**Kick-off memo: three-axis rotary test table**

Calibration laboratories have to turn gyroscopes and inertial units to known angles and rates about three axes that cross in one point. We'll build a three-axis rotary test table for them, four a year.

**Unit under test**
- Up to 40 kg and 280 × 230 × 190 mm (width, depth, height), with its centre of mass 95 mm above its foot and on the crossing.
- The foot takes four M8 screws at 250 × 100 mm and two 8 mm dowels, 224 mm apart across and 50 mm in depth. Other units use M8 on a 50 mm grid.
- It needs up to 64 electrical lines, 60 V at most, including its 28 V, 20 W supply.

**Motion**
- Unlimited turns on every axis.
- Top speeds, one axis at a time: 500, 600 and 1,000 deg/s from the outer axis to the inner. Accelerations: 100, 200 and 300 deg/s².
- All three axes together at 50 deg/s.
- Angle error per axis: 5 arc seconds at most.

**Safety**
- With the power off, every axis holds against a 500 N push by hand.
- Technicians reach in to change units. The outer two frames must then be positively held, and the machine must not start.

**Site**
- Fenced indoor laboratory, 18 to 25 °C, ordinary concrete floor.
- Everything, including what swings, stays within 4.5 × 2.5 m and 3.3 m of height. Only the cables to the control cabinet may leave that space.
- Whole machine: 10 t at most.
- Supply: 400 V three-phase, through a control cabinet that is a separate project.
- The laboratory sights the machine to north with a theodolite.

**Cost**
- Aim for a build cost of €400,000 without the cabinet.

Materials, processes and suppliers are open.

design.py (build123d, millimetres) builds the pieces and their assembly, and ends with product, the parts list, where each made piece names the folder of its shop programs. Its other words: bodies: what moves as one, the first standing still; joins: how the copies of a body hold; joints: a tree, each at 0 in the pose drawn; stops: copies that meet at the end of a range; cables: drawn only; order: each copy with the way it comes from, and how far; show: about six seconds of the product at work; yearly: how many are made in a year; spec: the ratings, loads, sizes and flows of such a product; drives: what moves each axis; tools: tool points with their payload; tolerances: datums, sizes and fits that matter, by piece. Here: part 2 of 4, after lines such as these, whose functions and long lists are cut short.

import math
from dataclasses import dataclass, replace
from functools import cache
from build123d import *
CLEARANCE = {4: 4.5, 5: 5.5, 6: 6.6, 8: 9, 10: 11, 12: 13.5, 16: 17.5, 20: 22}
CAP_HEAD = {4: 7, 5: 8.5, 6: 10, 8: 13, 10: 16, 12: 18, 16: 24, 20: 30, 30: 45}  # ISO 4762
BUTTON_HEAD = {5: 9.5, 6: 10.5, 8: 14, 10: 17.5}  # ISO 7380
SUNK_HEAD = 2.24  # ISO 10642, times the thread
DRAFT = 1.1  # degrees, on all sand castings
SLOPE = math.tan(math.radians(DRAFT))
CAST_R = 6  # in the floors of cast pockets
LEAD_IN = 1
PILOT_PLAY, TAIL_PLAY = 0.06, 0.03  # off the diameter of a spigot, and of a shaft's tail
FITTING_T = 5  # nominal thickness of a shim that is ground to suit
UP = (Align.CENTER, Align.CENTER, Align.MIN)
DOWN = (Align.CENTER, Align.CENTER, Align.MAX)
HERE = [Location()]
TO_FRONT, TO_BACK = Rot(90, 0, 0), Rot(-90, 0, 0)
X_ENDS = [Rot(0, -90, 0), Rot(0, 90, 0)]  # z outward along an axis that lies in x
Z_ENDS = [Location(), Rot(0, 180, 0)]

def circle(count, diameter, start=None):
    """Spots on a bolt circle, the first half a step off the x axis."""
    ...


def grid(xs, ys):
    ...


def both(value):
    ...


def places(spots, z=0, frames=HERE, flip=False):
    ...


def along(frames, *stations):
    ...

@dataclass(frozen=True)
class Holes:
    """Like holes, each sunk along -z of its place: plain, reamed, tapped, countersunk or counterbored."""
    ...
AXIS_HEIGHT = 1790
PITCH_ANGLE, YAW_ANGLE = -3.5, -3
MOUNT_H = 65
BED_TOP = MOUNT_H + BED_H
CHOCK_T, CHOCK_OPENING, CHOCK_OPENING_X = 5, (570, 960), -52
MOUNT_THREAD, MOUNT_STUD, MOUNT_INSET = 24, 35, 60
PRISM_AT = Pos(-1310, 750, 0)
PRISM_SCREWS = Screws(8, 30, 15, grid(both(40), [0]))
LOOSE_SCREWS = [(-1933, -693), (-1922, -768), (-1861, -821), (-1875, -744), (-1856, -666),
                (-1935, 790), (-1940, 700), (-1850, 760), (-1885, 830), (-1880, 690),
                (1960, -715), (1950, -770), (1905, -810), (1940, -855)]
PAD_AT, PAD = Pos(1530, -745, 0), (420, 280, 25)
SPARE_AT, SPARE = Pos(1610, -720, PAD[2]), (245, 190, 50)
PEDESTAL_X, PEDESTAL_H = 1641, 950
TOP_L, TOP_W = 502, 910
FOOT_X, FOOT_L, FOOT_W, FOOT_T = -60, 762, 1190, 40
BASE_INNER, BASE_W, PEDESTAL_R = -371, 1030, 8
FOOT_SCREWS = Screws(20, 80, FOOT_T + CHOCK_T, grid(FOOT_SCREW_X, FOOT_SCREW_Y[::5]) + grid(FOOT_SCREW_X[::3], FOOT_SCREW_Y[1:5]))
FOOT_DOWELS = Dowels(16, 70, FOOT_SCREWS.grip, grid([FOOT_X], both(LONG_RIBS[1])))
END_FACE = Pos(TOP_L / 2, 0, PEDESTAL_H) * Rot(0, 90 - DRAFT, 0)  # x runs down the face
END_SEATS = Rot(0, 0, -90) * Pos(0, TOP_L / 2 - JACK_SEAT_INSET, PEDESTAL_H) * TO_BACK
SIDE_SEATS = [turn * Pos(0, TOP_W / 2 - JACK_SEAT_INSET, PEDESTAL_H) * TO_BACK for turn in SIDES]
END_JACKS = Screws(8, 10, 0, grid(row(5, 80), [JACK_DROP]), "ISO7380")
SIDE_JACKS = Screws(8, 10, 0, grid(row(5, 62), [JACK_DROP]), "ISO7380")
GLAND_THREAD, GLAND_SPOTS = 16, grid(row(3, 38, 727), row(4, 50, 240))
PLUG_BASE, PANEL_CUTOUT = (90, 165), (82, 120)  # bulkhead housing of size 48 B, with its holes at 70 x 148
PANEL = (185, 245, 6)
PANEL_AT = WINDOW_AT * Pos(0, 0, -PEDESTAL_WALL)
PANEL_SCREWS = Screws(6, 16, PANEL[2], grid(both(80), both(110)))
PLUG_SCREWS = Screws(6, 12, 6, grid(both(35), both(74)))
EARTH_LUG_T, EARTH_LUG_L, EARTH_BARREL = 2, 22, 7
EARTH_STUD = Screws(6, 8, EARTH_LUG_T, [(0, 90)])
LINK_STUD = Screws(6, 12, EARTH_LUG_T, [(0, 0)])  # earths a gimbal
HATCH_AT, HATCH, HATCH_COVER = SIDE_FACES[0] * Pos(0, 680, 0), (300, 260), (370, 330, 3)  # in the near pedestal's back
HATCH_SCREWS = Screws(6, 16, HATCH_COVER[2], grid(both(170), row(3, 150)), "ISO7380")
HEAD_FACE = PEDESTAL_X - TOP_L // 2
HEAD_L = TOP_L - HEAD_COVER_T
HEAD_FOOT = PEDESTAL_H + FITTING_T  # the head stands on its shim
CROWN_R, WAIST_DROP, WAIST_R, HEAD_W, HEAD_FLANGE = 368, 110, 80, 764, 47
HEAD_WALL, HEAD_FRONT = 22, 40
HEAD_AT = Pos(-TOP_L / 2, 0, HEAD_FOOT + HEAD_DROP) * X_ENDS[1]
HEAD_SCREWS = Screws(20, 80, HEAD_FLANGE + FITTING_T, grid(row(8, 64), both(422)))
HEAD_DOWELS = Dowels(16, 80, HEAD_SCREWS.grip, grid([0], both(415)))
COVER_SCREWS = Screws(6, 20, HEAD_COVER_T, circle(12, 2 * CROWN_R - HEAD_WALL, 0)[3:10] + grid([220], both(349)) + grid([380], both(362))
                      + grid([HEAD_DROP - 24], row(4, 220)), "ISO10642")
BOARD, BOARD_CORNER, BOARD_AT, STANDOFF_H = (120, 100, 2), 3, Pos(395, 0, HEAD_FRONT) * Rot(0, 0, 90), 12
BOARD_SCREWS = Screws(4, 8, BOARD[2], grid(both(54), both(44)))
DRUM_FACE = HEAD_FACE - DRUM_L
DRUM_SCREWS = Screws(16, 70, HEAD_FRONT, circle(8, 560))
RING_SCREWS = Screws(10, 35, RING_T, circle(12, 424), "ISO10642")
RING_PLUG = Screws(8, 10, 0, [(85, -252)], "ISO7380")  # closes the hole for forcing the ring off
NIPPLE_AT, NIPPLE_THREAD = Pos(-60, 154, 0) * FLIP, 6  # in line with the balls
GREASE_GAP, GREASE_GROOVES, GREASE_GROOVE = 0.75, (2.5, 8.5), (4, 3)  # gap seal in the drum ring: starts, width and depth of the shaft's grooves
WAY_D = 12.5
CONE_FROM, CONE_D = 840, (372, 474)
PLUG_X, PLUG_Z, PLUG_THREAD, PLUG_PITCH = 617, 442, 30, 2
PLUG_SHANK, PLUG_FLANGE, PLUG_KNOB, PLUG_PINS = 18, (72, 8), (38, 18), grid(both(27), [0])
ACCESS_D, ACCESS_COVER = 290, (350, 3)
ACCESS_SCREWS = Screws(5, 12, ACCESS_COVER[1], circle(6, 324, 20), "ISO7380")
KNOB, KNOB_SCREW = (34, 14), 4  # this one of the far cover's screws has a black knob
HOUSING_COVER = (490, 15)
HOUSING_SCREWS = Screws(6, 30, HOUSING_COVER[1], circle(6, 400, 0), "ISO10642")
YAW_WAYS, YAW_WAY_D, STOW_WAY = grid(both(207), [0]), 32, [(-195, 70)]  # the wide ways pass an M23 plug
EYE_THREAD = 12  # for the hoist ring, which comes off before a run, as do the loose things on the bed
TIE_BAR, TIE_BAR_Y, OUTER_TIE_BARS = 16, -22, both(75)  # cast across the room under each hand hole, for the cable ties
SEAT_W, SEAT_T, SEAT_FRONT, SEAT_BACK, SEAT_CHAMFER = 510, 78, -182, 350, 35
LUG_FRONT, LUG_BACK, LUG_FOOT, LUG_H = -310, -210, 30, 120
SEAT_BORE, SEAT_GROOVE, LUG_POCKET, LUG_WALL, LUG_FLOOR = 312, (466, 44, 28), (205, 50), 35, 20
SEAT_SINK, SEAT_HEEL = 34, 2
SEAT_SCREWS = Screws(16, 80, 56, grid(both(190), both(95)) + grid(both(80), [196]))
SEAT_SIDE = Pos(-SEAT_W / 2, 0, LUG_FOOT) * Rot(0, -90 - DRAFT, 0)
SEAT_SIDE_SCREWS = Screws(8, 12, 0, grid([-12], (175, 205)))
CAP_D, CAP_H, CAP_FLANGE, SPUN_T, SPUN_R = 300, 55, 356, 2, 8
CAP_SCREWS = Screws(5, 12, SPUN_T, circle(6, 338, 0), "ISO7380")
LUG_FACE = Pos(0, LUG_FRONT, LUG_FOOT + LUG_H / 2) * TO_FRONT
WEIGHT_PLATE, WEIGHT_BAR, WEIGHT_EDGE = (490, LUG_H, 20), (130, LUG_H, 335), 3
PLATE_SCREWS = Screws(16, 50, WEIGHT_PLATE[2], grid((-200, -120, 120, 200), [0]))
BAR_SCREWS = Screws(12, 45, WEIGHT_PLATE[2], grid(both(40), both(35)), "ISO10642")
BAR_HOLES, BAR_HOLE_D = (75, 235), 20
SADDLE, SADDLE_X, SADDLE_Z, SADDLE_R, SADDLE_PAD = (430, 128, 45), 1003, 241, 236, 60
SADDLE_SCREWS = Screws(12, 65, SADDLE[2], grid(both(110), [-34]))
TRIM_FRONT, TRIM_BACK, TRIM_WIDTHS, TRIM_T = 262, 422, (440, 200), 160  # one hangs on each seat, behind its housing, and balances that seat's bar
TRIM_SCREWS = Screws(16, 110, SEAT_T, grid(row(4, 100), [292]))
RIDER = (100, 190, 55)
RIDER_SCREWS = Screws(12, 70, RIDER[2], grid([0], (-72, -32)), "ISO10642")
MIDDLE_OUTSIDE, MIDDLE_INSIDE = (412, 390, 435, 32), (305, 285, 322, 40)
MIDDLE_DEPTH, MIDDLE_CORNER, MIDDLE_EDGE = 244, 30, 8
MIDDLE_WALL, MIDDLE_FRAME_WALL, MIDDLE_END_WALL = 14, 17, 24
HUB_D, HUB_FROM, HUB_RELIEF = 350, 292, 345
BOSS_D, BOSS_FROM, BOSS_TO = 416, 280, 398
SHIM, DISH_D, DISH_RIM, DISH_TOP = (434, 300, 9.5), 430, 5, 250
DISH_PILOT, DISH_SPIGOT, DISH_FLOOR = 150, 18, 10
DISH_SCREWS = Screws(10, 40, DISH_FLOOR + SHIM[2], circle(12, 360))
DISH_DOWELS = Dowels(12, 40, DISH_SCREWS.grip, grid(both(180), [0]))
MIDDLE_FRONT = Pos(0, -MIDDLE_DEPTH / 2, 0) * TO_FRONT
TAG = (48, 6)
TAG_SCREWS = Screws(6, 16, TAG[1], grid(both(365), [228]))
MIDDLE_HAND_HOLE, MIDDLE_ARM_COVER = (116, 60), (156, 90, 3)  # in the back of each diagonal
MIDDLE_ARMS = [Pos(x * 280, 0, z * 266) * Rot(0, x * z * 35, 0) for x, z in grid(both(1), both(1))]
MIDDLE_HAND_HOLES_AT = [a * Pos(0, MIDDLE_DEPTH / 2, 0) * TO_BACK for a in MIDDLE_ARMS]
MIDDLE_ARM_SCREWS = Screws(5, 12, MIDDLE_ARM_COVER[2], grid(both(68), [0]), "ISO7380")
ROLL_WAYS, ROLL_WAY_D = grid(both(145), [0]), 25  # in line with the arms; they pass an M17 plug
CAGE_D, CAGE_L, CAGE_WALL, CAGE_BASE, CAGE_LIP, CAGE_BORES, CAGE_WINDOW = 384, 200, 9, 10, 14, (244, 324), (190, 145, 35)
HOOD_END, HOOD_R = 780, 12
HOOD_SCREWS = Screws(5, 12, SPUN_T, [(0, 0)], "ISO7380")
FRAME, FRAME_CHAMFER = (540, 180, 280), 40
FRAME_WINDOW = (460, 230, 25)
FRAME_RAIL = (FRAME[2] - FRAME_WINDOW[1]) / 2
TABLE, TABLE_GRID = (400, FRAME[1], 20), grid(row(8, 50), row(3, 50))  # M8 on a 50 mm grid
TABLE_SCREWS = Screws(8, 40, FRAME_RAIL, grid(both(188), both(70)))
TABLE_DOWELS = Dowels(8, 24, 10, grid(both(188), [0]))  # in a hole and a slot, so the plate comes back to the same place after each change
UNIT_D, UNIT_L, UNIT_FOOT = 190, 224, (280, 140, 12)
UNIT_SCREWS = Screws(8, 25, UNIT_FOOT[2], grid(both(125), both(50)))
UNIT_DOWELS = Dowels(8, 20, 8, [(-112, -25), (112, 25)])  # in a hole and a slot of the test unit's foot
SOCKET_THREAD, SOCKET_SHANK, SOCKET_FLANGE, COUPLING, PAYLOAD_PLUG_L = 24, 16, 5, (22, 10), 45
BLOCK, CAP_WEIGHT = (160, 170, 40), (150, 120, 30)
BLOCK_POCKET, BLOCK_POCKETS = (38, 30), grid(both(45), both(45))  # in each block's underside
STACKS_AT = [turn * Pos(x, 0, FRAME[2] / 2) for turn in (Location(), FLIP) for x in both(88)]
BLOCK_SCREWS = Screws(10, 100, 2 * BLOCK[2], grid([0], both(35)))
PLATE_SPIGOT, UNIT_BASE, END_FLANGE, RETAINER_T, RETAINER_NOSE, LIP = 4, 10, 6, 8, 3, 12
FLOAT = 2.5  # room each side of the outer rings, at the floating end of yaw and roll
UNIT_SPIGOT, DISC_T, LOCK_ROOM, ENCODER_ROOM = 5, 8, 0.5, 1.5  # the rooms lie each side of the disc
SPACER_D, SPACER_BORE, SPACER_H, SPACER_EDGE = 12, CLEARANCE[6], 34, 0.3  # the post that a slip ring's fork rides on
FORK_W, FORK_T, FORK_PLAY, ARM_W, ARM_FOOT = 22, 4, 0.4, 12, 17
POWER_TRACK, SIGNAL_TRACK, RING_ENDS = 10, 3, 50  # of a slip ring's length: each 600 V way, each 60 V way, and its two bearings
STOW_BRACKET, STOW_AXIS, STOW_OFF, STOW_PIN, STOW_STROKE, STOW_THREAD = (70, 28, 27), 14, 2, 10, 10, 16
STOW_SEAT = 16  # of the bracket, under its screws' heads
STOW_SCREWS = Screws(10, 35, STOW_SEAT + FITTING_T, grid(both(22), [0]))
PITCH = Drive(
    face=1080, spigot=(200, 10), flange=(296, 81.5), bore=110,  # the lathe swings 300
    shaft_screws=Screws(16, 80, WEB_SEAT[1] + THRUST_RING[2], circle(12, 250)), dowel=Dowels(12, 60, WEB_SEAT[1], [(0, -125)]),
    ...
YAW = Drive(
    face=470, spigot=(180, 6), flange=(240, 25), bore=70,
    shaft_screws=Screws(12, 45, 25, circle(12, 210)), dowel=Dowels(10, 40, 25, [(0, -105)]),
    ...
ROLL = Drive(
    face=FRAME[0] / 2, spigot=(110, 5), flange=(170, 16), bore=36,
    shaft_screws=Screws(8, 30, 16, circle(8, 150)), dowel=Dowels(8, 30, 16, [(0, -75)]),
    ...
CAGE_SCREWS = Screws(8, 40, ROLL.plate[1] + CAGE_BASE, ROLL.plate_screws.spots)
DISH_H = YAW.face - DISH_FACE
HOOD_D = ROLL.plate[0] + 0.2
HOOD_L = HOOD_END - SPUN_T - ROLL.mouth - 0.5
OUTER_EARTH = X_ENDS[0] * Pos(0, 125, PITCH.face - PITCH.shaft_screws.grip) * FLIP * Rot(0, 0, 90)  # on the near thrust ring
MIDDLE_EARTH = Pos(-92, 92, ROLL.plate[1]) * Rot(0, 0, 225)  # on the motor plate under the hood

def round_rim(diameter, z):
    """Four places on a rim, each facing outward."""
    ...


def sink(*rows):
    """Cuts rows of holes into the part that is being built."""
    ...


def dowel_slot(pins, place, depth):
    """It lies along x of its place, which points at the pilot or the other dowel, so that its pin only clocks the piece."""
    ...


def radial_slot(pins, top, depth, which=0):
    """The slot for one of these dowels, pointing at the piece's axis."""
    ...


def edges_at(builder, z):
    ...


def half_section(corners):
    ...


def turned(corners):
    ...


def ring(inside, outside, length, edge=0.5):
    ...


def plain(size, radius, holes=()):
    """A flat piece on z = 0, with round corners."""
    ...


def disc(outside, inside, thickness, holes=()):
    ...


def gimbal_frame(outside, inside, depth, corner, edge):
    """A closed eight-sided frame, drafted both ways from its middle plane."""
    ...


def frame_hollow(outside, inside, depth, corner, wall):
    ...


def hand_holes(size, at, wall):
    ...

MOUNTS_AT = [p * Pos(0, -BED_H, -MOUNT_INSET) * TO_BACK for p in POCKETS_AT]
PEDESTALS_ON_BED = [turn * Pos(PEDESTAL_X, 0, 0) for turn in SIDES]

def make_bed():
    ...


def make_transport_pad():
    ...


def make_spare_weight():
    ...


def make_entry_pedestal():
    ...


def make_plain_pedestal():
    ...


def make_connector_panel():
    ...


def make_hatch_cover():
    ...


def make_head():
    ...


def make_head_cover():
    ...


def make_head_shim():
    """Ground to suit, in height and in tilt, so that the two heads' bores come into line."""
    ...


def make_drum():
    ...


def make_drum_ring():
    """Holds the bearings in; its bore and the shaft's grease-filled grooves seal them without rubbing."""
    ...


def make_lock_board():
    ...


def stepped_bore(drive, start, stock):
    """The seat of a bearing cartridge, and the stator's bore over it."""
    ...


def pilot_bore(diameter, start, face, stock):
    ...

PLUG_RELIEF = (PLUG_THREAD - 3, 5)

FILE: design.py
PLUG_PROFILE = [(0, -PLUG_SHANK), (PLUG_THREAD, -PLUG_SHANK, 1.5), (PLUG_THREAD, -PLUG_RELIEF[1]), (PLUG_RELIEF[0], -PLUG_RELIEF[1]), (PLUG_RELIEF[0], 0),
                (PLUG_FLANGE[0], 0, 0.5), (*PLUG_FLANGE, 3), (PLUG_KNOB[0], PLUG_FLANGE[1]), (PLUG_KNOB[0], PLUG_FLANGE[1] + PLUG_KNOB[1], 6), (0, PLUG_FLANGE[1] + PLUG_KNOB[1])]
PLUG_HOLES = [Holes("plain", 4, PLUG_FLANGE[1], places(PLUG_PINS, PLUG_FLANGE[1]))]  # for a pin spanner


def make_lifting_plug():
    with BuildPart() as plug:
        revolve(half_section(PLUG_PROFILE), Axis.Z)
        sink(*PLUG_HOLES)
    return plug.part


ACCESS_COVER_HOLES = [ACCESS_SCREWS.clear(ACCESS_COVER[1], flip=True)]
HOUSING_COVER_HOLES = [HOUSING_SCREWS.clear(HOUSING_COVER[1], flip=True), Holes("plain", WAY_D, HOUSING_COVER[1], places(STOW_WAY, flip=True)),
                       STOW_SCREWS.tapped(0, [Pos(0, 0, -YAW.stow) * YAW.stow_frame], wall=HOUSING_COVER[1])]


def make_access_cover():
    return disc(ACCESS_COVER[0], 0, ACCESS_COVER[1], ACCESS_COVER_HOLES)


def make_housing_cover():
    return disc(HOUSING_COVER[0], YAW.cartridge[0] + 0.6, HOUSING_COVER[1], HOUSING_COVER_HOLES)


SEAT_HOLES = [SEAT_SCREWS.clear(SEAT_T, SEAT_T, sink=SEAT_SINK), CAP_SCREWS.tapped(SEAT_T), PLATE_SCREWS.tapped(0, [LUG_FACE], wall=LUG_WALL + 4),
              SEAT_SIDE_SCREWS.tapped(0, [SEAT_SIDE]), TRIM_SCREWS.clear(SEAT_T, SEAT_T)]


@cache
def seat_skin(stock=0):
    """A slab round the drive's outboard end, with a lug in front for the counterweight; it parts at the lug's foot."""
    top, front = LUG_FOOT + LUG_H, LUG_FRONT - stock
    with BuildPart() as seat:
        with BuildSketch(Plane.YZ):
            Polygon((SEAT_FRONT, -stock), (SEAT_BACK - SEAT_HEEL, -stock), (SEAT_BACK, LUG_FOOT), (SEAT_BACK - SEAT_CHAMFER, SEAT_T), (SEAT_FRONT, SEAT_T), (LUG_BACK, top),
                    (front, top), (front - LUG_H * SLOPE * bool(stock), LUG_FOOT), (LUG_BACK, LUG_FOOT), (SEAT_FRONT, 0), align=None)
        extrude(amount=SEAT_W, both=True)
        with BuildSketch(Plane.XY.offset(LUG_FOOT)):
            Rectangle(SEAT_W, 1000)
        extrude(amount=top, both=True, taper=DRAFT, mode=Mode.INTERSECT)
        revolve(half_section([(0, -10), (SEAT_BORE + 3, -10), (SEAT_BORE, LUG_FOOT), (SEAT_BORE + 3, SEAT_T), (0, SEAT_T)]), Axis.Z, mode=Mode.SUBTRACT)
        with BuildSketch(Plane.XY.offset(-4)):
            SlotOverall(*SEAT_GROOVE[:2])
        extrude(amount=SEAT_GROOVE[2] + 4, taper=5, mode=Mode.SUBTRACT)
        with BuildSketch(Plane.XY.offset(top)), Locations(*grid(both(125), [LUG_FRONT + LUG_WALL + LUG_POCKET[1] / 2])):
            RectangleRounded(*LUG_POCKET, 15)
        extrude(amount=LUG_FLOOR - LUG_H, taper=2, mode=Mode.SUBTRACT)
        fillet(edges_at(seat, LUG_FOOT + LUG_FLOOR), CAST_R)
    return seat.part


def make_weight_seat():
    with BuildPart() as seat:
        add(seat_skin())
        sink(*SEAT_HOLES)
    return seat.part


CAP_HOLES = [CAP_SCREWS.clear(SPUN_T, CAP_H - SPUN_T, flip=True)]
HOOD_HOLES = [Holes("plain", CLEARANCE[HOOD_SCREWS.m], SPUN_T + 1, round_rim(HOOD_D + 2 * SPUN_T, HOOD_END - SPUN_T - ROLL.mouth - ROLL.plate[1] / 2))]


def spun_cup(inside, depth, radius, flange, holes):
    """A cup with its inner floor on z = 0, open toward +z."""
    r, t = inside / 2, SPUN_T
    rim = [(flange / 2, depth), (flange / 2, depth - t), (r + t, depth - t)] if flange else [(r + t, depth)]
    with BuildPart() as cup:
        with BuildSketch(Plane.XZ) as wall:
            Polygon((0, 0), (r, 0), (r, depth), *rim, (r + t, -t), (0, -t), align=None)
            bends = [((r, 0), radius), ((r + t, -t), radius + t)] + [((r, depth), 2 * t + t), ((r + t, depth - t), 2 * t)] * bool(flange)
            for corner, size in bends:
                fillet(wall.vertices().sort_by_distance(corner)[0], size)
        revolve(axis=Axis.Z)
        sink(*holes)
    return cup.part


def make_seat_cap():
    return spun_cup(CAP_D, CAP_H, SPUN_R, CAP_FLANGE, CAP_HOLES)


def make_hood():
    return spun_cup(HOOD_D, HOOD_L, HOOD_R, 0, HOOD_HOLES)


WEIGHT_PLATE_HOLES = [PLATE_SCREWS.clear(WEIGHT_PLATE[2], WEIGHT_PLATE[2]), BAR_SCREWS.clear(WEIGHT_PLATE[2], flip=True)]
WEIGHT_BAR_HOLES = [BAR_SCREWS.tapped(flip=True), Holes("plain", BAR_HOLE_D, WEIGHT_BAR[0], [Pos(WEIGHT_BAR[0] / 2, 0, z) * X_ENDS[1] for z in BAR_HOLES])]
SADDLE_HOLES = [SADDLE_SCREWS.clear(SADDLE[2], SADDLE[2])]
TRIM_HOLES = [TRIM_SCREWS.tapped(TRIM_T)]
RIDER_HOLES = [RIDER_SCREWS.clear(RIDER[2], RIDER[2])]


def make_weight_plate():
    return plain(WEIGHT_PLATE, WEIGHT_EDGE, WEIGHT_PLATE_HOLES)


def make_weight_bar():
    return plain(WEIGHT_BAR, WEIGHT_EDGE, WEIGHT_BAR_HOLES)


def saddle_outline():
    with BuildSketch() as outline:
        Rectangle(*SADDLE[:2])
        with Locations((0, SADDLE_Z)):
            Circle(SADDLE_R, mode=Mode.SUBTRACT)
        fillet(outline.vertices(), 6)
    return outline.sketch


def make_saddle_weight():
    with BuildPart() as saddle:
        extrude(saddle_outline(), SADDLE[2])
        sink(*SADDLE_HOLES)
    return saddle.part


def make_trim_weight():
    front, back = (width / 2 for width in TRIM_WIDTHS)
    with BuildPart() as weight:
        with BuildSketch() as outline:
            Polygon((-front, TRIM_FRONT), (front, TRIM_FRONT), (back, TRIM_BACK), (-back, TRIM_BACK), align=None)
            fillet(outline.vertices(), 15)
        extrude(amount=TRIM_T)
        sink(*TRIM_HOLES)
    return weight.part


def make_rider_weight():
    return plain(RIDER, 6, RIDER_HOLES)


# ================================================================ middle gimbal
MIDDLE_HOLES = [
    ROLL.cartridge_screws.tapped(ROLL.floor, X_ENDS), ROLL.plate_screws.tapped(ROLL.mouth, X_ENDS, wall=MIDDLE_END_WALL),
    Holes("plain", ROLL_WAY_D, MIDDLE_END_WALL + 1, places(ROLL_WAYS, ROLL.mouth, X_ENDS)),
    DISH_SCREWS.tapped(BOSS_TO, Z_ENDS, wall=MIDDLE_END_WALL), DISH_DOWELS.through(MIDDLE_END_WALL, BOSS_TO, Z_ENDS),
    TAG_SCREWS.tapped(0, [MIDDLE_FRONT], wall=MIDDLE_FRAME_WALL), MIDDLE_ARM_SCREWS.tapped(0, MIDDLE_HAND_HOLES_AT, wall=MIDDLE_FRAME_WALL)]


@cache
def middle_skin(stock=0):
    with BuildPart() as gimbal:
        add(gimbal_frame(MIDDLE_OUTSIDE, MIDDLE_INSIDE, MIDDLE_DEPTH, MIDDLE_CORNER, MIDDLE_EDGE))
        with Locations(*along(X_ENDS, HUB_FROM)):
            Cylinder(HUB_D / 2, ROLL.mouth + stock - HUB_FROM, align=UP)
        with Locations(*along(Z_ENDS, BOSS_FROM)):
            Cylinder(BOSS_D / 2, BOSS_TO + stock - BOSS_FROM, align=UP)
    return gimbal.part


@cache
def middle_hollow(stock=0):
    """One room through arms, bosses and hubs, with a tie bar and a hand hole in each diagonal and a sleeve in each hub."""
    near, far, step = HUB_FROM + MIDDLE_WALL + 2, ROLL.mouth - MIDDLE_END_WALL, ROLL.cartridge[2] - 30
    low, high, relief = BOSS_FROM + MIDDLE_WALL + 2, BOSS_TO - MIDDLE_END_WALL, ROLL.cartridge[0] + 6
    sleeve = ROLL.stator[0] + 2 * MIDDLE_WALL
    with BuildPart() as hollow:
        add(frame_hollow(MIDDLE_OUTSIDE, MIDDLE_INSIDE, MIDDLE_DEPTH, MIDDLE_CORNER, MIDDLE_FRAME_WALL))
        with Locations(*[a * Pos(0, TIE_BAR_Y, 0) for a in MIDDLE_ARMS]):
            Cylinder(TIE_BAR / 2, 110, mode=Mode.SUBTRACT)
        add(hand_holes(MIDDLE_HAND_HOLE, MIDDLE_HAND_HOLES_AT, MIDDLE_FRAME_WALL))
        with Locations(*Z_ENDS):
            add(turned([(0, low), (BOSS_D - 2 * MIDDLE_WALL, low, 5), (BOSS_D - 2 * MIDDLE_WALL, high, 5), (0, high)]))
            add(turned(pilot_bore(DISH_PILOT, high - 1, BOSS_TO, stock)))
        with Locations(*X_ENDS):
            add(turned([(0, near), (HUB_D - 2 * MIDDLE_WALL, near, 4), (HUB_D - 2 * MIDDLE_WALL, far, 4), (0, far)]))
            add(turned([(0, HUB_FROM), (relief + 2 * MIDDLE_WALL, HUB_FROM), (relief + 2 * MIDDLE_WALL, step - 20), (sleeve, step), (sleeve, ROLL.mouth), (0, ROLL.mouth)]),
                mode=Mode.SUBTRACT)
            add(turned([(0, HUB_FROM - 6), (relief, HUB_FROM - 6), (relief, HUB_RELIEF), (0, HUB_RELIEF)]))
            add(turned(stepped_bore(ROLL, HUB_RELIEF, stock)))
    return hollow.part


@cache
def make_middle_gimbal():
    with BuildPart() as gimbal:
        add(middle_skin())
        add(middle_hollow(), mode=Mode.SUBTRACT)
        sink(*MIDDLE_HOLES)
    return gimbal.part


def make_middle_arm_cover():
    return plain(MIDDLE_ARM_COVER, 12, [MIDDLE_ARM_SCREWS.clear(MIDDLE_ARM_COVER[2], flip=True)])


def make_tag_disc():
    return disc(TAG[0], CLEARANCE[TAG_SCREWS.m], TAG[1])


SHIM_HOLES = [DISH_SCREWS.clear(SHIM[2], SHIM[2]), Holes("plain", DISH_DOWELS.d + 1, SHIM[2], DISH_DOWELS.at(SHIM[2]))]
DISH_HOLES = [DISH_SCREWS.clear(DISH_H, DISH_H, sink=DISH_H - DISH_FLOOR), YAW.shaft_screws.tapped(DISH_H), YAW.dowel.blind(DISH_H),
              DISH_DOWELS.through(DISH_H, DISH_H)]
DISH_RECESS = YAW.spigot[1] + 1


def make_shim_ring():
    """Ground to suit, so that the axes cross."""
    return disc(*SHIM, SHIM_HOLES)


def make_dish():
    pilot = DISH_PILOT - PILOT_PLAY
    with BuildPart() as dish:
        revolve(half_section([(YAW.bore, -DISH_SPIGOT), (pilot, -DISH_SPIGOT, LEAD_IN), (pilot, 0), (DISH_D, 0), (DISH_D, DISH_RIM), (DISH_TOP, DISH_H),
                              (YAW.spigot[0], DISH_H, LEAD_IN), (YAW.spigot[0], DISH_H - DISH_RECESS), (YAW.bore, DISH_H - DISH_RECESS)]), Axis.Z)
        sink(*DISH_HOLES)
    return dish.part


CAGE_HOLES = [CAGE_SCREWS.clear(CAGE_BASE, flip=True), Holes("plain", ROLL_WAY_D, CAGE_BASE, places(ROLL_WAYS, flip=True))]
CAGE_WINDOWS_AT = [Rot(0, 0, angle) * Pos(0, -CAGE_D / 2, CAGE_L / 2) * TO_FRONT for angle in (0, 90, 180, 270)]


def cage_d(z):
    return CAGE_D - 2 * z * SLOPE


def cage_skin(stock=0):
    return turned([(0, -stock), (cage_d(-stock), -stock), (cage_d(CAGE_L + stock), CAGE_L + stock), (0, CAGE_L + stock)])


def cage_hollow():
    lip = CAGE_L - CAGE_LIP
    with BuildPart() as hollow:
        revolve(half_section([(0, -6), (CAGE_BORES[0], -6), (CAGE_BORES[0], CAGE_BASE), (cage_d(CAGE_BASE) - 2 * CAGE_WALL, CAGE_BASE, 3), (cage_d(lip) - 2 * CAGE_WALL, lip, 3),
                              (CAGE_BORES[1], lip), (CAGE_BORES[1], CAGE_L + 6), (0, CAGE_L + 6)]), Axis.Z)
        with BuildSketch(*CAGE_WINDOWS_AT):
            RectangleRounded(*CAGE_WINDOW)
        extrude(amount=-60)
    return hollow.part


def make_cage():
    with BuildPart() as cage:
        add(cage_skin())
        add(cage_hollow(), mode=Mode.SUBTRACT)
        sink(*CAGE_HOLES)
    return cage.part


# ================================================================ inner frame
FRAME_RECESS = ROLL.spigot[1] + 1
FRAME_HOLES = [ROLL.shaft_screws.tapped(ROLL.face, X_ENDS), ROLL.dowel.blind(ROLL.face, X_ENDS), BLOCK_SCREWS.tapped(0, STACKS_AT, wall=FRAME_RAIL),
               TABLE_SCREWS.clear(FRAME_RAIL, -FRAME[2] / 2, flip=True), TABLE_DOWELS.through(FRAME_RAIL, -FRAME[2] / 2, flip=True),
               Holes("tapped", SOCKET_THREAD, ROLL.face - FRAME_RECESS - FRAME_WINDOW[0] / 2, along(X_ENDS, ROLL.face - FRAME_RECESS), fine=1.5)]
TABLE_HOLES = [Holes("tapped", UNIT_SCREWS.m, TABLE[2], places(TABLE_GRID, TABLE[2])), TABLE_SCREWS.tapped(TABLE[2], wall=TABLE[2]),
               UNIT_DOWELS.through(TABLE[2], TABLE[2])]
TABLE_PIN_AT, TABLE_SLOT_AT = TABLE_DOWELS.at(flip=True)
TABLE_PIN_HOLE, TABLE_SLOT_DEPTH = Holes("reamed", TABLE_DOWELS.d, TABLE[2], [TABLE_PIN_AT]), TABLE_DOWELS.grip + 2
BLOCK_HOLES = [BLOCK_SCREWS.clear(BLOCK[2], BLOCK[2])]
CAP_WEIGHT_HOLES = [BLOCK_SCREWS.clear(CAP_WEIGHT[2], CAP_WEIGHT[2])]


def frame_outline(plane=Plane.XZ):
    with BuildSketch(plane) as outline:
        Rectangle(FRAME[0], FRAME[2])
        chamfer(outline.vertices(), FRAME_CHAMFER)
        RectangleRounded(*FRAME_WINDOW, mode=Mode.SUBTRACT)
    return outline.sketch


def make_inner_frame():
    with BuildPart() as frame:
        extrude(frame_outline(), FRAME[1] / 2, both=True)
        with Locations(*X_ENDS):
            add(turned(pilot_bore(ROLL.spigot[0], ROLL.face - FRAME_RECESS, ROLL.face, 0)), mode=Mode.SUBTRACT)
        sink(*FRAME_HOLES)
    return frame.part


def make_payload_plate():
    with BuildPart() as plate:
        add(plain(TABLE, 6, [*TABLE_HOLES, TABLE_PIN_HOLE]))
        add(dowel_slot(TABLE_DOWELS, TABLE_SLOT_AT, TABLE_SLOT_DEPTH), mode=Mode.SUBTRACT)
    return plate.part


def make_trim_block():
    """Its pockets are milled as deep as the balance asks."""
    with BuildPart() as block:
        add(plain(BLOCK, 6, BLOCK_HOLES))
        with Locations(*BLOCK_POCKETS):
            Cylinder(BLOCK_POCKET[0] / 2, BLOCK_POCKET[1], align=UP, mode=Mode.SUBTRACT)
    return block.part


def make_cap_weight():
    return plain(CAP_WEIGHT, 6, CAP_WEIGHT_HOLES)


def shaft_thread(d):
    """Where the locknut's thread starts and ends, from the shaft's face."""
    return d.last - d.face - 2, d.last - d.face + d.nut[1] + 4


def shaft_profile(d, stock=0):
    """Spigot, flange, neck, journal, thread, rotor shoulder and tail; stock stays on what is ground."""
    spigot, journal, tail = d.spigot[0] - PILOT_PLAY + 2 * stock, d.rings[0], d.tail - TAIL_PLAY + 2 * stock
    first, shoulder, end = d.first - d.face, d.shoulder - d.face, d.end - d.face
    start, stop = shaft_thread(d)
    neck = [(d.flange[0], d.flange[1], LEAD_IN), (d.neck, d.flange[1]), (d.neck, first, 0.5)] if d.neck < d.flange[0] else [(d.neck, first, LEAD_IN)]
    ground = [(journal + 2 * stock, first), (journal + 2 * stock, start - 6), (journal, start - 5)] if stock else [(journal, first)]
    return [(d.bore, -d.spigot[1], LEAD_IN), (spigot, -d.spigot[1], LEAD_IN), (spigot, 0), (d.flange[0], 0, LEAD_IN), *neck, *ground, (journal, stop, 0.7 * d.nut[2]),
            (d.rotor_seat, stop), (d.rotor_seat, shoulder, LEAD_IN), (tail, shoulder), (tail, end, LEAD_IN), (d.bore, end, LEAD_IN)]


def shaft_grooves(d):
    """Root diameter, start and end of each groove under the drum ring."""
    starts = [d.stow - d.face + start for start in GREASE_GROOVES] if d is PITCH else []
    return [(d.flange[0] - 2 * GREASE_GROOVE[1], start, start + GREASE_GROOVE[0]) for start in starts]


def shaft_holes(d):
    if d is PITCH:  # screwed from inside the gimbal's cone
        holes = [d.shaft_screws.tapped(flip=True), d.dowel.blind(flip=True)]
    else:
        holes = [d.shaft_screws.clear(d.flange[1], flip=True), d.dowel.through(d.flange[1], flip=True)]
    if d.stow:
        holes.append(Holes("plain", STOW_PIN + 1, STOW_STROKE + 2, [Pos(0, 0, -d.face) * d.stow_axis], through=False))
    return holes + [d.rotor_screws.tapped(d.shoulder - d.face), d.tail_screws.tapped(d.end - d.face), d.tail_dowels.blind(d.end - d.face)]


def shaft(d):
    with BuildPart() as part:
        revolve(half_section(shaft_profile(d)), Axis.Z)
        for root, start, end in shaft_grooves(d):
            revolve(half_section([(root, start), (d.flange[0], start), (d.flange[0], end), (root, end)]), Axis.Z, mode=Mode.SUBTRACT)
        if d.keys:
            with BuildSketch(*d.keyways(d.face)):
                SlotOverall(d.keys.length, d.keys.width)
            extrude(amount=d.keys.height, mode=Mode.SUBTRACT)
        sink(*shaft_holes(d))
    return part.part


def make_pitch_shaft():
    return shaft(PITCH)


def make_yaw_shaft():
    return shaft(YAW)


def make_roll_shaft():
    return shaft(ROLL)


def cartridge_profile(d, stock=0):
    """z = 0 under the flange. The seat is longer than the pair of bearings, which floats in it unless two locating rings fill it up."""
    pilot, flange, floor = d.cartridge[0] - PILOT_PLAY + 2 * stock, *d.cartridge[1:]
    seat, lip, shoulder, top = d.rings[1] - 2 * stock, d.first - LIP - floor, d.first - FLOAT - floor, d.cartridge_top - floor
    return [(d.neck + 2, lip, 0.5), (pilot, lip, LEAD_IN), (pilot, 0), (flange, 0, LEAD_IN), (flange, top, LEAD_IN), (seat, top, LEAD_IN), (seat, shoulder),
            (d.outer_land, shoulder), (d.outer_land, shoulder - 3), (d.neck + 2, shoulder - 3)]


def cartridge_holes(d):
    """For its screws, and four threads for jacking it out again."""
    thickness, screws = d.cartridge_top - d.cartridge[2], d.cartridge_screws
    return [screws.clear(thickness, thickness), Holes("tapped", screws.m, thickness, places(circle(4, 2 * math.hypot(*screws.spots[0]), 0), thickness))]


def cartridge(d):
    with BuildPart() as part:
        revolve(half_section(cartridge_profile(d)), Axis.Z)
        sink(*cartridge_holes(d))
    return part.part


def make_yaw_cartridge():
    return cartridge(YAW)


def make_roll_cartridge():
    return cartridge(ROLL)

ROLL_SHIM_HOLES = [ROLL.cartridge_screws.clear(ROLL.shim, ROLL.shim)]


def make_roll_shim():
    """Ground to suit: it puts the payload on the crossing, and the floating pair in the middle of its seat."""
    return disc(ROLL.cartridge[1], ROLL.cartridge[0] + 1, ROLL.shim, ROLL_SHIM_HOLES)


def retainer_profile(d):
    bore, nose = max(d.outer_land, d.nut[0] + 3), d.rings[1] - 0.1
    return [(bore, -RETAINER_NOSE, 0.3), (nose, -RETAINER_NOSE, 0.5), (nose, 0), (d.cartridge[1], 0, 0.5), (d.cartridge[1], RETAINER_T, LEAD_IN), (bore, RETAINER_T, 0.5)]


def retainer_holes(d):
    return [d.cartridge_screws.clear(RETAINER_T, RETAINER_T)]


def retainer(d):
    with BuildPart() as part:
        revolve(half_section(retainer_profile(d)), Axis.Z)
        sink(*retainer_holes(d))
    return part.part


def make_yaw_retainer():
    return retainer(YAW)


def make_roll_retainer():
    return retainer(ROLL)


def inner_spacer(d):
    """Bore, outside and length. Both spacers are ground to suit: for the preload, and so that the outer rings stand 0.02 proud of their seat."""
    return d.rings[0] + 0.2, d.rings[0] + 2 * d.rings[3] - 1, d.gap


def outer_spacer(d):
    return d.outer_land - 1, d.rings[1] - 0.2, d.gap


def make_pitch_inner_spacer():
    inside, outside, length = inner_spacer(PITCH)
    return disc(outside, inside, length)


def make_pitch_outer_spacer():
    inside, outside, length = outer_spacer(PITCH)
    return disc(outside, inside, length)


def make_yaw_inner_spacer():
    return turned(ring(*inner_spacer(YAW)))


def make_yaw_outer_spacer():
    return turned(ring(*outer_spacer(YAW)))


def make_roll_inner_spacer():
    return turned(ring(*inner_spacer(ROLL)))


def make_roll_outer_spacer():
    return turned(ring(*outer_spacer(ROLL)))


def locating_ring(d):
    """Ground to suit, so that the retainer clamps the outer rings."""
    return disc(d.rings[1] - 0.6, d.outer_land, FLOAT)


def make_yaw_locating_ring():
    return locating_ring(YAW)


def make_roll_locating_ring():
    return locating_ring(ROLL)


def plate_holes(d):
    top, full = d.plate[1], d.plate[1] + PLATE_SPIGOT
    holes = [d.plate_screws.clear(top, top), d.stator_screws.clear(full, top), d.unit_screws.tapped(top, wall=full), d.unit_dowel.through(full, top),
             Holes("plain", d.lead[1], full, places(d.lead[0], top))]
    if d is YAW:
        holes += [SEAT_SCREWS.clear(top, top), Holes("plain", YAW_WAY_D, top, places(YAW_WAYS, top))]
    if d is ROLL:
        holes += [Holes("plain", ROLL_WAY_D, top, places(ROLL_WAYS, top)), HOOD_SCREWS.tapped(0, round_rim(d.plate[0], top / 2)), LINK_STUD.tapped(0, [MIDDLE_EARTH], wall=top)]
    return holes


def motor_plate(d):
    """Closes the housing, centred in its bore; the stator hangs on its inner face, the lock or encoder is centred in its own bore."""
    spigot, bore = d.stator[0] - PILOT_PLAY, d.register
    with BuildPart() as plate:
        revolve(half_section([(bore, -PLATE_SPIGOT), (spigot, -PLATE_SPIGOT, LEAD_IN), (spigot, 0), (d.plate[0], 0), d.plate, (bore, d.plate[1])]), Axis.Z)
        sink(*plate_holes(d))
    return plate.part


def make_pitch_motor_plate():
    return motor_plate(PITCH)


def make_yaw_motor_plate():
    return motor_plate(YAW)


def make_roll_motor_plate():
    return motor_plate(ROLL)


SPACER_PROFILE = ring(SPACER_BORE, SPACER_D, SPACER_H, SPACER_EDGE)


def make_slip_ring_spacer():
    return turned(SPACER_PROFILE)


STOW_BRACKET_HOLES = [STOW_SCREWS.clear(STOW_BRACKET[2], STOW_BRACKET[2], sink=STOW_BRACKET[2] - STOW_SEAT),
                      Holes("tapped", STOW_THREAD, STOW_BRACKET[1], [Pos(0, STOW_BRACKET[1] / 2, STOW_AXIS) * TO_BACK], fine=1.5)]


def make_stow_bracket():
    return plain(STOW_BRACKET, 3, STOW_BRACKET_HOLES)


def make_stow_shim():
    """Ground to suit, so that the pin meets its hole in the shaft."""
    return plain((*STOW_BRACKET[:2], FITTING_T), 3, [STOW_SCREWS.clear(FITTING_T, FITTING_T)])


# ================================================================ bought parts
@cache
def screw_of(norm, m, length):
    with BuildPart() as part:
        if norm == "ISO10642":
            head, key, top = [(m, -0.62 * m), (SUNK_HEAD * m, 0)], 0.62 * m, 0
        elif norm == "ISO7380":
            d, top = BUTTON_HEAD[m], 0.55 * m
            head, key = [(m, 0), (d, 0), (d, 0.15 * top), (0.85 * d, 0.55 * top), (0.45 * d, top)], 0.62 * m
        else:
            head, key, top = [(m, 0), (CAP_HEAD[m], 0), (CAP_HEAD[m], m, 0.08 * m)], 0.8 * m, m
        revolve(half_section([(0, -length), (m, -length, 0.5), *head, (0, top)]), Axis.Z)
        with BuildSketch(Plane.XY.offset(top)):
            RegularPolygon(key / 2, 6, major_radius=False)
        extrude(amount=-(0.55 if norm == "ISO4762" else 0.4) * m, mode=Mode.SUBTRACT)
    return part.part


def screw(screws):
    return screw_of(screws.norm, screws.m, screws.length)


def dowel(pins):
    """Its head end at z = 0."""
    return turned([(0, 0), (pins.d, 0, pins.d / 10), (pins.d, pins.length, pins.d / 10), (0, pins.length)])


def parallel_key(keys):
    """z = 0 on its keyway's floor."""
    with BuildPart() as key:
        with BuildSketch():
            SlotOverall(keys.length, keys.width)
        extrude(amount=keys.height)
    return key.part


def ball_row(d, grow=0):
    with BuildPart() as balls:
        with BuildSketch(Plane.XZ), Locations(((d.rings[0] + d.rings[1]) / 4, d.rings[2] / 2)):
            RegularPolygon(0.15 * (d.rings[1] - d.rings[0]) + grow, 8, major_radius=False, rotation=22.5)
        revolve(axis=Axis.Z)
    return balls.part


@cache
def bearing_inner(name):
    d = BY_BEARING[name]
    with BuildPart() as part:
        revolve(half_section(ring(d.rings[0], d.rings[0] + 2 * d.rings[3], d.rings[2], 1)), Axis.Z)
        add(ball_row(d))
    return part.part


@cache
def bearing_outer(name):
    d = BY_BEARING[name]
    with BuildPart() as part:
        revolve(half_section(ring(d.rings[1] - 2 * d.rings[3], d.rings[1], d.rings[2], 1)), Axis.Z)
        add(ball_row(d, 0.04), mode=Mode.SUBTRACT)
        if d.cartridge:  # its two seals
            with Locations((0, 0, 1.5), (0, 0, d.rings[2] - 2.5)):
                add(turned(ring(d.rings[0] + 2 * d.rings[3] + 0.6, d.outer_land, 1, 0.2)))
    return part.part


BY_BEARING = {d.bearing: d for d in (PITCH, YAW, ROLL)}


def locknut(d):
    bore, (outside, width, _) = d.rings[0], d.nut
    with BuildPart() as nut:
        revolve(half_section([(bore, 0), (bore + 2 * d.rings[3], 0), (outside, 4), (outside, width, 1), (bore, width)]), Axis.Z)
        with PolarLocations(outside / 2, 4):
            Box(10, 12, 2 * width, mode=Mode.SUBTRACT)
    return nut.part


def stator(d):
    """Its mounting face at z = 0. The smooth jacket lies in its bore on heat paste, and the casting is its heat sink."""
    outside, bore, length = d.stator
    with BuildPart() as part:
        revolve(half_section([(bore, -length), (outside - PILOT_PLAY, -length, 1), (outside - PILOT_PLAY, 0, 1), (bore, 0)]), Axis.Z)
        sink(d.stator_screws.tapped())
    return part.part


def rotor(d):
    """The magnet ring with its inward flange; z = 0 on the shaft's shoulder."""
    top = d.stator_top - d.shoulder - 3
    foot, outside = top + 6 - d.stator[2], d.stator[1] - 2
    with BuildPart() as part:
        revolve(half_section([(d.tail, 0, 1), (d.rotor[0], 0), (d.rotor[0], foot), (outside, foot), (outside, top), (d.rotor[0], top), d.rotor, (d.tail, d.rotor[1])]), Axis.Z)
        sink(d.rotor_screws.clear(d.rotor[1], d.rotor[1]))
    return part.part


def disc_d(d):
    return 2 * math.hypot(*d.unit_screws.spots[0]) - 30


def unit_body(d, outside, room):
    """The fixed part of a lock or an encoder, with the slot for its disc; its spigot centres it, and a dowel in a radial slot clocks it."""
    bore, spigot, slot, low, high = d.tail + 22, d.register - PILOT_PLAY, disc_d(d) + 2, 0.6 * d.unit_h - room, 0.6 * d.unit_h + DISC_T + room
    with BuildPart() as part:
        revolve(half_section([(bore, -UNIT_SPIGOT), (spigot, -UNIT_SPIGOT, LEAD_IN), (spigot, 0), (outside, 0), (outside, d.unit_h, 2), (bore, d.unit_h),
                              (bore, high), (slot, high), (slot, low), (bore, low)]), Axis.Z)
        sink(d.unit_screws.clear(d.unit_h, d.unit_h, sink=d.unit_h - UNIT_BASE), d.ear_screws.tapped(d.unit_h))
        add(radial_slot(d.unit_dowel, d.unit_dowel.grip + 2, d.unit_dowel.grip + 2), mode=Mode.SUBTRACT)
    return part.part


def lock_body(d):
    return unit_body(d, d.lock_d, LOCK_ROOM)


def encoder_body(d):
    return unit_body(d, d.encoder_d, ENCODER_ROOM)


def unit_hub(d):
    """The turning part: a sleeve over the shaft's tail, flanged and dowelled to its end, with the brake or code disc."""
    sleeve, end, z = d.tail + 20, d.end - d.plate_top, 0.6 * d.unit_h
    with BuildPart() as part:
        revolve(half_section([(d.tail, 2, 1), (sleeve, 2), (sleeve, z), (disc_d(d), z), (disc_d(d), z + DISC_T), (sleeve, z + DISC_T), (sleeve, end + END_FLANGE),
                              (d.bore, end + END_FLANGE), (d.bore, end), (d.tail, end)]), Axis.Z)
        sink(d.tail_screws.clear(END_FLANGE, end + END_FLANGE))
    return part.part


def lock_hub(d):
    """The tail centres it. Keys carry a toothed lock's torque; the screws' grip carries the friction lock's, backed by two dowels in radial slots."""
    with BuildPart() as part:
        add(unit_hub(d))
        if d.keys:
            with BuildSketch(), PolarLocations(d.tail / 2, len(d.keys.angles), d.keys.angles[0]):
                Rectangle(2 * d.keys.in_hub, d.keys.width)
            extrude(amount=d.end - d.plate_top, mode=Mode.SUBTRACT)
        for which in range(len(d.hub_dowels(d.located).spots)):
            add(radial_slot(d.tail_dowels, d.slip_foot - d.plate_top, END_FLANGE, which), mode=Mode.SUBTRACT)
    return part.part


def encoder_hub(d):
    """The tail centres it, and one dowel in a radial slot clocks it without straining the code disc."""
    with BuildPart() as part:
        add(unit_hub(d))
        add(radial_slot(d.tail_dowels, d.slip_foot - d.plate_top, END_FLANGE), mode=Mode.SUBTRACT)
    return part.part


def fork(d, start, z):
    """A slip ring's torque arm. It rides on its post, free to slide in and out and along the axis."""
    post = d.ear_screws.spots[0][1]
    with BuildPart() as part:
        with BuildSketch(Plane.XY.offset(z)):
            with Locations((0, start)):
                Rectangle(ARM_W, post - start, align=(Align.CENTER, Align.MIN))
            with Locations((0, post - 3)):
                Rectangle(FORK_W, 22)
            with Locations((0, post + 8)):
                SlotCenterToCenter(20, SPACER_D + FORK_PLAY, rotation=90, mode=Mode.SUBTRACT)
        extrude(amount=FORK_T)
    return part.part


def slip_core(d):
    """The turning part of a through-bore slip ring, centred in the hub that it is screwed to."""
    bore, length, pilot = d.slip[0], d.slip[2], d.bore - PILOT_PLAY
    with BuildPart() as part:
        revolve(half_section([(d.bore - 6, -UNIT_SPIGOT), (pilot, -UNIT_SPIGOT, 0.5), (pilot, 0), (bore + 20, 0), (bore + 20, 14), (bore + 44, 14), (bore + 44, length - 11),
                              (bore + 20, length - 11), (bore + 20, length), (bore, length), (bore, END_FLANGE), (d.bore - 6, END_FLANGE)]), Axis.Z)
        sink(d.tail_screws.clear(END_FLANGE, END_FLANGE))
    return part.part


def slip_barrel(d):
    (bore, outside, length), foot = d.slip, 3
    with BuildPart() as part:
        revolve(half_section([(bore + 20.2, foot), (outside, foot), (outside, length, 2), (bore + 20.2, length), (bore + 20.2, length - 10.8), (bore + 46, length - 10.8),
                              (bore + 46, 13.8), (bore + 20.2, 13.8)]), Axis.Z)
        add(fork(d, outside / 2 - 5, foot))
    return part.part


def capsule_drum(d, end, grow=0):
    """The outline of a flanged slip ring's tracks and of the neck over them."""
    drum, neck, foot = 0.6 * d.capsule[0] + 2 * grow, 0.4 * d.capsule[0] + 2 * grow, RING_ENDS / 2 - d.capsule_lengths[end] - grow
    return [(0, foot), (drum, foot), (drum, grow - RING_ENDS / 2), (neck, grow - RING_ENDS / 2), (neck, END_FLANGE + 0.2 - grow)]


def capsule_barrel(d, end):
    """It lies in the shaft's bore and turns with it, centred in the hub that it is screwed to; its leads leave at the inner end."""
    outside, length, pilot, flange = d.capsule[0], d.capsule_lengths[end], d.bore - PILOT_PLAY, d.tail + 20
    with BuildPart() as part:
        revolve(half_section([(0, -length), (outside, -length, 2), (outside, -UNIT_SPIGOT), (pilot, -UNIT_SPIGOT, 0.5), (pilot, 0), (flange, 0), (flange, END_FLANGE),
                              *capsule_drum(d, end, 0.2)[::-1]]), Axis.Z)
        sink(d.tail_screws.clear(END_FLANGE, END_FLANGE))
    return part.part


def capsule_core(d, end):
    """It stands still with the housing; its leads leave at the side of its stub."""
    stub, height = d.capsule[1:]
    with BuildPart() as part:
        revolve(half_section([*capsule_drum(d, end), (stub, END_FLANGE + 0.2), (stub, height, 2), (0, height)]), Axis.Z)
        add(fork(d, 0, ARM_FOOT))
    return part.part


STOW_NUT = STOW_OFF + STOW_BRACKET[1]


def stow_body():
    """An indexing plunger's body; z = 0 on the shaft that it locks."""
    pin = STOW_PIN + 0.1
    with BuildPart() as body:
        revolve(half_section([(pin, 2), (STOW_THREAD, 2, 1), (STOW_THREAD, STOW_NUT + 12), (pin, STOW_NUT + 12)]), Axis.Z)
        with BuildSketch(Plane.XY.offset(STOW_NUT)):
            RegularPolygon(9.5, 6, major_radius=False)
            Circle(pin / 2, mode=Mode.SUBTRACT)
        extrude(amount=10)
        with Locations((0, 0, 20)):
            Cylinder(6.2, STOW_STROKE + 5, align=UP, mode=Mode.SUBTRACT)
    return body.part


def stow_pin():
    collar, knob = 20 + STOW_STROKE, STOW_NUT + 12 + STOW_STROKE
    return turned([(0, 2), (STOW_PIN, 2, 1), (STOW_PIN, collar), (12, collar), (12, collar + 5), (STOW_PIN, collar + 5), (STOW_PIN, knob), (18, knob), (18, knob + 10),
                   (25, knob + 12), (25, knob + 20, 3), (0, knob + 20)])


def foot_chock():
    """The cured resin under a pedestal's foot; z = 0 on the bed."""
    with BuildPart() as chock:
        with BuildSketch():
            with Locations((FOOT_X, 0)):
                RectangleRounded(FOOT_L, FOOT_W, PEDESTAL_R)
            with Locations((CHOCK_OPENING_X, 0)):
                RectangleRounded(*CHOCK_OPENING, 30, mode=Mode.SUBTRACT)
        extrude(amount=CHOCK_T)
        sink(FOOT_SCREWS.clear(CHOCK_T, CHOCK_T), Holes("plain", FOOT_DOWELS.d + 2, CHOCK_T, FOOT_DOWELS.at(CHOCK_T)))
    return chock.part


def levelling_mount():
    """A wedge mount; z = 0 under the bed, its screw toward -y."""
    with BuildPart() as mount:
        with BuildSketch(Plane.XY.offset(-MOUNT_H)), Locations((0, -12)):
            RectangleRounded(80, 150, 20)
        extrude(amount=32)
        with BuildSketch():
            RectangleRounded(70, 108, 10)
        extrude(amount=-MOUNT_H + 20)
        with BuildSketch(Plane.XZ.offset(50)), Locations((0, -26)):
            RegularPolygon(15, 6, major_radius=False)
        extrude(amount=40)
        Cylinder(MOUNT_THREAD / 2, MOUNT_STUD, align=UP)
    return mount.part


def gland():
    with BuildPart() as part:
        revolve(half_section([(9.6, -8), (GLAND_THREAD, -8), (GLAND_THREAD, 0), (15.2, 0), (15.2, 5.5), (21.2, 5.5), (21.2, 19), (15.2, 25), (9.6, 25)]), Axis.Z)
        with BuildSketch():
            RegularPolygon(9.5, 6, major_radius=False)
            Circle(4.8, mode=Mode.SUBTRACT)
        extrude(amount=3.5)
    return part.part


def payload_socket():
    """z = 0 on the inner frame's wall."""
    with BuildPart() as socket:
        revolve(half_section([(0, -SOCKET_SHANK), (SOCKET_THREAD, -SOCKET_SHANK, 1), (SOCKET_THREAD, 0), (COUPLING[0], 0), (COUPLING[0], SOCKET_FLANGE + COUPLING[1], 0.5),
                              (0, SOCKET_FLANGE + COUPLING[1])]), Axis.Z)
        with BuildSketch():
            RegularPolygon(15, 6, major_radius=False)
        extrude(amount=SOCKET_FLANGE)
    return socket.part


def payload_plug():
    """z = 0 on its socket's flange."""
    return turned([(COUPLING[0], 1), (30, 1, 1), (30, 18, 1), (22, 18), (22, 36), (12, PAYLOAD_PLUG_L), (0, PAYLOAD_PLUG_L), (0, COUPLING[1]), COUPLING])


def grease_nipple():
    with BuildPart() as nipple:
        revolve(half_section([(2, -6), (NIPPLE_THREAD, -6, 0.5), (NIPPLE_THREAD, 3), (4.5, 5), (6.5, 7.5), (4, 10), (2, 10)]), Axis.Z)
        with BuildSketch():
            RegularPolygon(3.5, 6, major_radius=False)
            Circle(1, mode=Mode.SUBTRACT)
        extrude(amount=3)
    return nipple.part


def cover_knob():
    m, length = ACCESS_SCREWS.m, ACCESS_SCREWS.length
    return turned([(0, -length), (m, -length, 0.5), (m, 0), (12, 0), (12, 4), (KNOB[0], 4, 1), (*KNOB, 3), (0, KNOB[1])])


PLUG_H = 68


def power_plug():
    """Bulkhead base and hood of a heavy-duty connector."""
    with BuildPart() as plug:
        with BuildSketch():
            RectangleRounded(*PLUG_BASE, 6)
        extrude(amount=PLUG_SCREWS.grip)
        with BuildSketch(Plane.XY.offset(PLUG_SCREWS.grip)):
            RectangleRounded(PLUG_BASE[0], 132, 14)
        with BuildSketch(Plane.XY.offset(PLUG_H)), Locations((10, 0)):
            RectangleRounded(80, 116, 14)
        loft()
        sink(PLUG_SCREWS.clear(PLUG_SCREWS.grip, PLUG_SCREWS.grip))
    return plug.part


def earth_lug():
    """A ring terminal with its toothed washer; its barrel points along x."""
    with BuildPart() as lug:
        with BuildSketch():
            Circle(6)
            Rectangle(EARTH_LUG_L - 4, EARTH_BARREL - 1, align=(Align.MIN, Align.CENTER))
            Circle(CLEARANCE[EARTH_STUD.m] / 2, mode=Mode.SUBTRACT)
        extrude(amount=EARTH_LUG_T)
        with Locations(Pos(EARTH_LUG_L, 0, EARTH_BARREL / 2 + 0.5) * X_ENDS[0]):
            Cylinder(EARTH_BARREL / 2, 11, align=UP)
    return lug.part


def standoff():
    with BuildPart() as part:
        with BuildSketch():
            RegularPolygon(3.5, 6, major_radius=False)
        extrude(amount=STANDOFF_H)
        Cylinder(BOARD_SCREWS.m / 2, 7, align=DOWN)
        with Locations((0, 0, STANDOFF_H)):
            Cylinder(BOARD_SCREWS.m / 2, 9, align=DOWN, mode=Mode.SUBTRACT)
    return part.part


def prism():
    with BuildPart() as part:
        Box(104, 50, PRISM_SCREWS.grip, align=UP)
        Box(40, 40, PRISM_SCREWS.grip + 40, align=UP)
        sink(PRISM_SCREWS.clear(PRISM_SCREWS.grip, PRISM_SCREWS.grip))
    return part.part


def hoist_ring():
    with BuildPart() as part:
        revolve(half_section([(0, -18), (EYE_THREAD, -18), (EYE_THREAD, 0), (36, 0), (36, 24, 3), (18, 24), (18, 32, 1), (0, 32)]), Axis.Z)
        with BuildSketch(Plane.XY.offset(7)), Locations((0, -38)):
            SlotOverall(88, 50, rotation=90)
            SlotOverall(66, 28, rotation=90, mode=Mode.SUBTRACT)
        extrude(amount=11)
    return part.part


def test_unit():
    """z = 0 on the payload plate."""
    height = FRAME_WINDOW[1] / 2 - TABLE[2]
    with BuildPart() as unit:
        with Locations(Pos(0, 0, height + 1) * TO_FRONT):
            Cylinder(UNIT_D / 2, UNIT_L)
        fillet(unit.edges().filter_by(GeomType.CIRCLE), 14)
        Box(*UNIT_FOOT, align=UP)
        sink(UNIT_SCREWS.clear(UNIT_FOOT[2], UNIT_FOOT[2]), Holes("reamed", UNIT_DOWELS.d, UNIT_FOOT[2], UNIT_DOWELS.at(UNIT_FOOT[2])[1:]))
        add(radial_slot(UNIT_DOWELS, UNIT_FOOT[2], UNIT_FOOT[2]), mode=Mode.SUBTRACT)
    return unit.part


# ================================================================ where things stand
ON_BED = Pos(0, 0, BED_TOP)
CHOCKS = [ON_BED * place for place in PEDESTALS_ON_BED]
PEDESTALS = along(CHOCKS, CHOCK_T)
HEADS = [pedestal_at * HEAD_AT for pedestal_at in PEDESTALS]
CROSSING = Pos(0, 0, AXIS_HEIGHT)
OUTER = CROSSING * Rot(PITCH_ANGLE, 0, 0)
MIDDLE = OUTER * Rot(0, 0, YAW_ANGLE)
INNER = MIDDLE
# Both ends of each axis, z outward: first on the side of the housing, then on the side of the shaft.
PITCH_HELD, PITCH_TURNS = [CROSSING * end for end in X_ENDS], [OUTER * end for end in X_ENDS]
YAW_HELD, YAW_TURNS = [OUTER * end for end in Z_ENDS], [MIDDLE * end for end in Z_ENDS]
ROLL_HELD, ROLL_TURNS = [MIDDLE * end for end in X_ENDS], [INNER * end for end in X_ENDS]
DRUMS = [PITCH_HELD[0] * Pos(0, 0, DRUM_FACE) * Rot(0, 0, 180), PITCH_HELD[1] * Pos(0, 0, DRUM_FACE)]
SEATS = along(YAW_HELD, YAW.plate_top)
LUGS = [seat_at * LUG_FACE for seat_at in SEATS]
STOW_SHIMS = [PITCH_HELD[0] * PITCH.stow_frame, YAW_HELD[1] * YAW.stow_frame]
STOW_BRACKETS = along(STOW_SHIMS, FITTING_T)
STOW_PINS = [PITCH_HELD[0] * PITCH.stow_axis, YAW_HELD[1] * YAW.stow_axis]
ON_TABLE = INNER * Pos(0, 0, TABLE[2] - FRAME_WINDOW[1] / 2)
ON_BOARD = HEADS[0] * BOARD_AT * Pos(0, 0, STANDOFF_H)
PLUG_AT, ON_HATCH = PEDESTALS[0] * PANEL_AT, PEDESTALS[0] * HATCH_AT
SOCKETS = places([(0, 0)], FRAME_WINDOW[0] / 2, ROLL_TURNS, flip=True)
ACCESS_SPOTS = ACCESS_SCREWS.at(CONE_FROM - ACCESS_COVER[1], PITCH_TURNS, flip=True)
KNOB_AT = ACCESS_SPOTS.pop(len(ACCESS_SCREWS.spots) + KNOB_SCREW)
EARTH_POINTS = [*EARTH_STUD.at(-PANEL[2], [PLUG_AT], flip=True), OUTER * OUTER_EARTH, ROLL_HELD[1] * Pos(0, 0, ROLL.mouth) * MIDDLE_EARTH]
CAPPED, UNCAPPED = [INNER * place for place in STACKS_AT[::2]], [INNER * place for place in STACKS_AT[1::2]]


def on(frame, spots):
    return [frame * spot for spot in spots]


def put(shape, spots):
    return [spot * shape for spot in spots]


def screwed(screws, z=0, frames=HERE, flip=False):
    return put(screw(screws), screws.at(z, frames, flip))


def dowelled(pins, z, frames, flip=False):
    return put(dowel(pins), pins.at(z, frames, not flip))


def hubs_dowelled(d, ends):
    return [pin for end, place in enumerate(ends) for pin in dowelled(d.hub_dowels(end), d.slip_foot, [place])]


if __name__ == "__main__":
    assembly = Compound(children=[
        ON_BED * make_bed(),  # Bed-1
        *put(levelling_mount(), on(ON_BED, MOUNTS_AT)),  # Levelling mount
        ON_BED * PRISM_AT * prism(),  # Reference prism-1
        *screwed(PRISM_SCREWS, PRISM_SCREWS.grip, [ON_BED * PRISM_AT]),  # Prism screw
        *put(screw_of("ISO4762", 30, 80), places(LOOSE_SCREWS, BED_TOP + 30, flip=True)),  # Transport screw
        ON_BED * PAD_AT * make_transport_pad(),  # Transport pad-1
        ON_BED * SPARE_AT * make_spare_weight(),  # Spare weight-1
        *put(foot_chock(), CHOCKS),  # Foot chock
        PEDESTALS[0] * make_entry_pedestal(),  # Entry pedestal-1
        PEDESTALS[1] * make_plain_pedestal(),  # Plain pedestal-1
        *screwed(FOOT_SCREWS, FOOT_T, PEDESTALS),  # Foot screw
        *dowelled(FOOT_DOWELS, FOOT_T, PEDESTALS),  # Foot dowel
        *screwed(END_JACKS, 0, [p * END_SEATS for p in PEDESTALS]),  # End jack screw
        *screwed(SIDE_JACKS, 0, [p * seats for p in PEDESTALS for seats in SIDE_SEATS]),  # Side jack screw
        PLUG_AT * Pos(0, 0, -PANEL[2]) * make_connector_panel(),  # Connector panel-1
        *screwed(PANEL_SCREWS, -PANEL[2], [PLUG_AT], flip=True),  # Panel screw
        *put(earth_lug(), EARTH_POINTS),  # Earth lug
        *screwed(EARTH_STUD, -PANEL[2] - EARTH_LUG_T, [PLUG_AT], flip=True),  # Earth stud
        *screwed(LINK_STUD, EARTH_LUG_T, EARTH_POINTS[1:]),  # Gimbal earth stud
        PLUG_AT * power_plug(),  # Power plug-1
        *screwed(PLUG_SCREWS, PLUG_SCREWS.grip, [PLUG_AT]),  # Plug screw
        *put(gland(), places(GLAND_SPOTS, 0, [PEDESTALS[0] * END_FACE])),  # Gland
        ON_HATCH * make_hatch_cover(),  # Hatch cover-1
        *screwed(HATCH_SCREWS, HATCH_COVER[2], [ON_HATCH]),  # Hatch screw
        *put(make_head_shim(), along(PEDESTALS, PEDESTAL_H)),  # Head shim
        *put(make_head(), HEADS),  # Head
        *screwed(HEAD_SCREWS, HEAD_FOOT + HEAD_FLANGE, PEDESTALS),  # Head screw
        *dowelled(HEAD_DOWELS, HEAD_FOOT + HEAD_FLANGE, PEDESTALS),  # Head dowel
        *put(make_head_cover(), along(HEADS, HEAD_L)),  # Head cover
        *screwed(COVER_SCREWS, TOP_L, HEADS),  # Head cover screw
        *put(standoff(), BOARD_SCREWS.at(-STANDOFF_H, [ON_BOARD])),  # Board standoff
        ON_BOARD * make_lock_board(),  # Lock board-1
        *screwed(BOARD_SCREWS, BOARD[2], [ON_BOARD]),  # Board screw
        # the pitch drives
        *put(make_drum(), DRUMS),  # Drum
        *screwed(DRUM_SCREWS, HEAD_FACE + HEAD_FRONT, PITCH_HELD),  # Drum screw
        *put(make_drum_ring(), along(PITCH_HELD, PITCH.stow)),  # Drum ring
        *screwed(RING_SCREWS, PITCH.stow, PITCH_HELD, flip=True),  # Drum ring screw
        *screwed(RING_PLUG, PITCH.stow, PITCH_HELD, flip=True),  # Ring jack screw
        *put(grease_nipple(), [ring_at * NIPPLE_AT for ring_at in along(PITCH_HELD, PITCH.stow)]),  # Grease nipple
        *put(make_pitch_shaft(), along(PITCH_TURNS, PITCH.face)),  # Pitch shaft
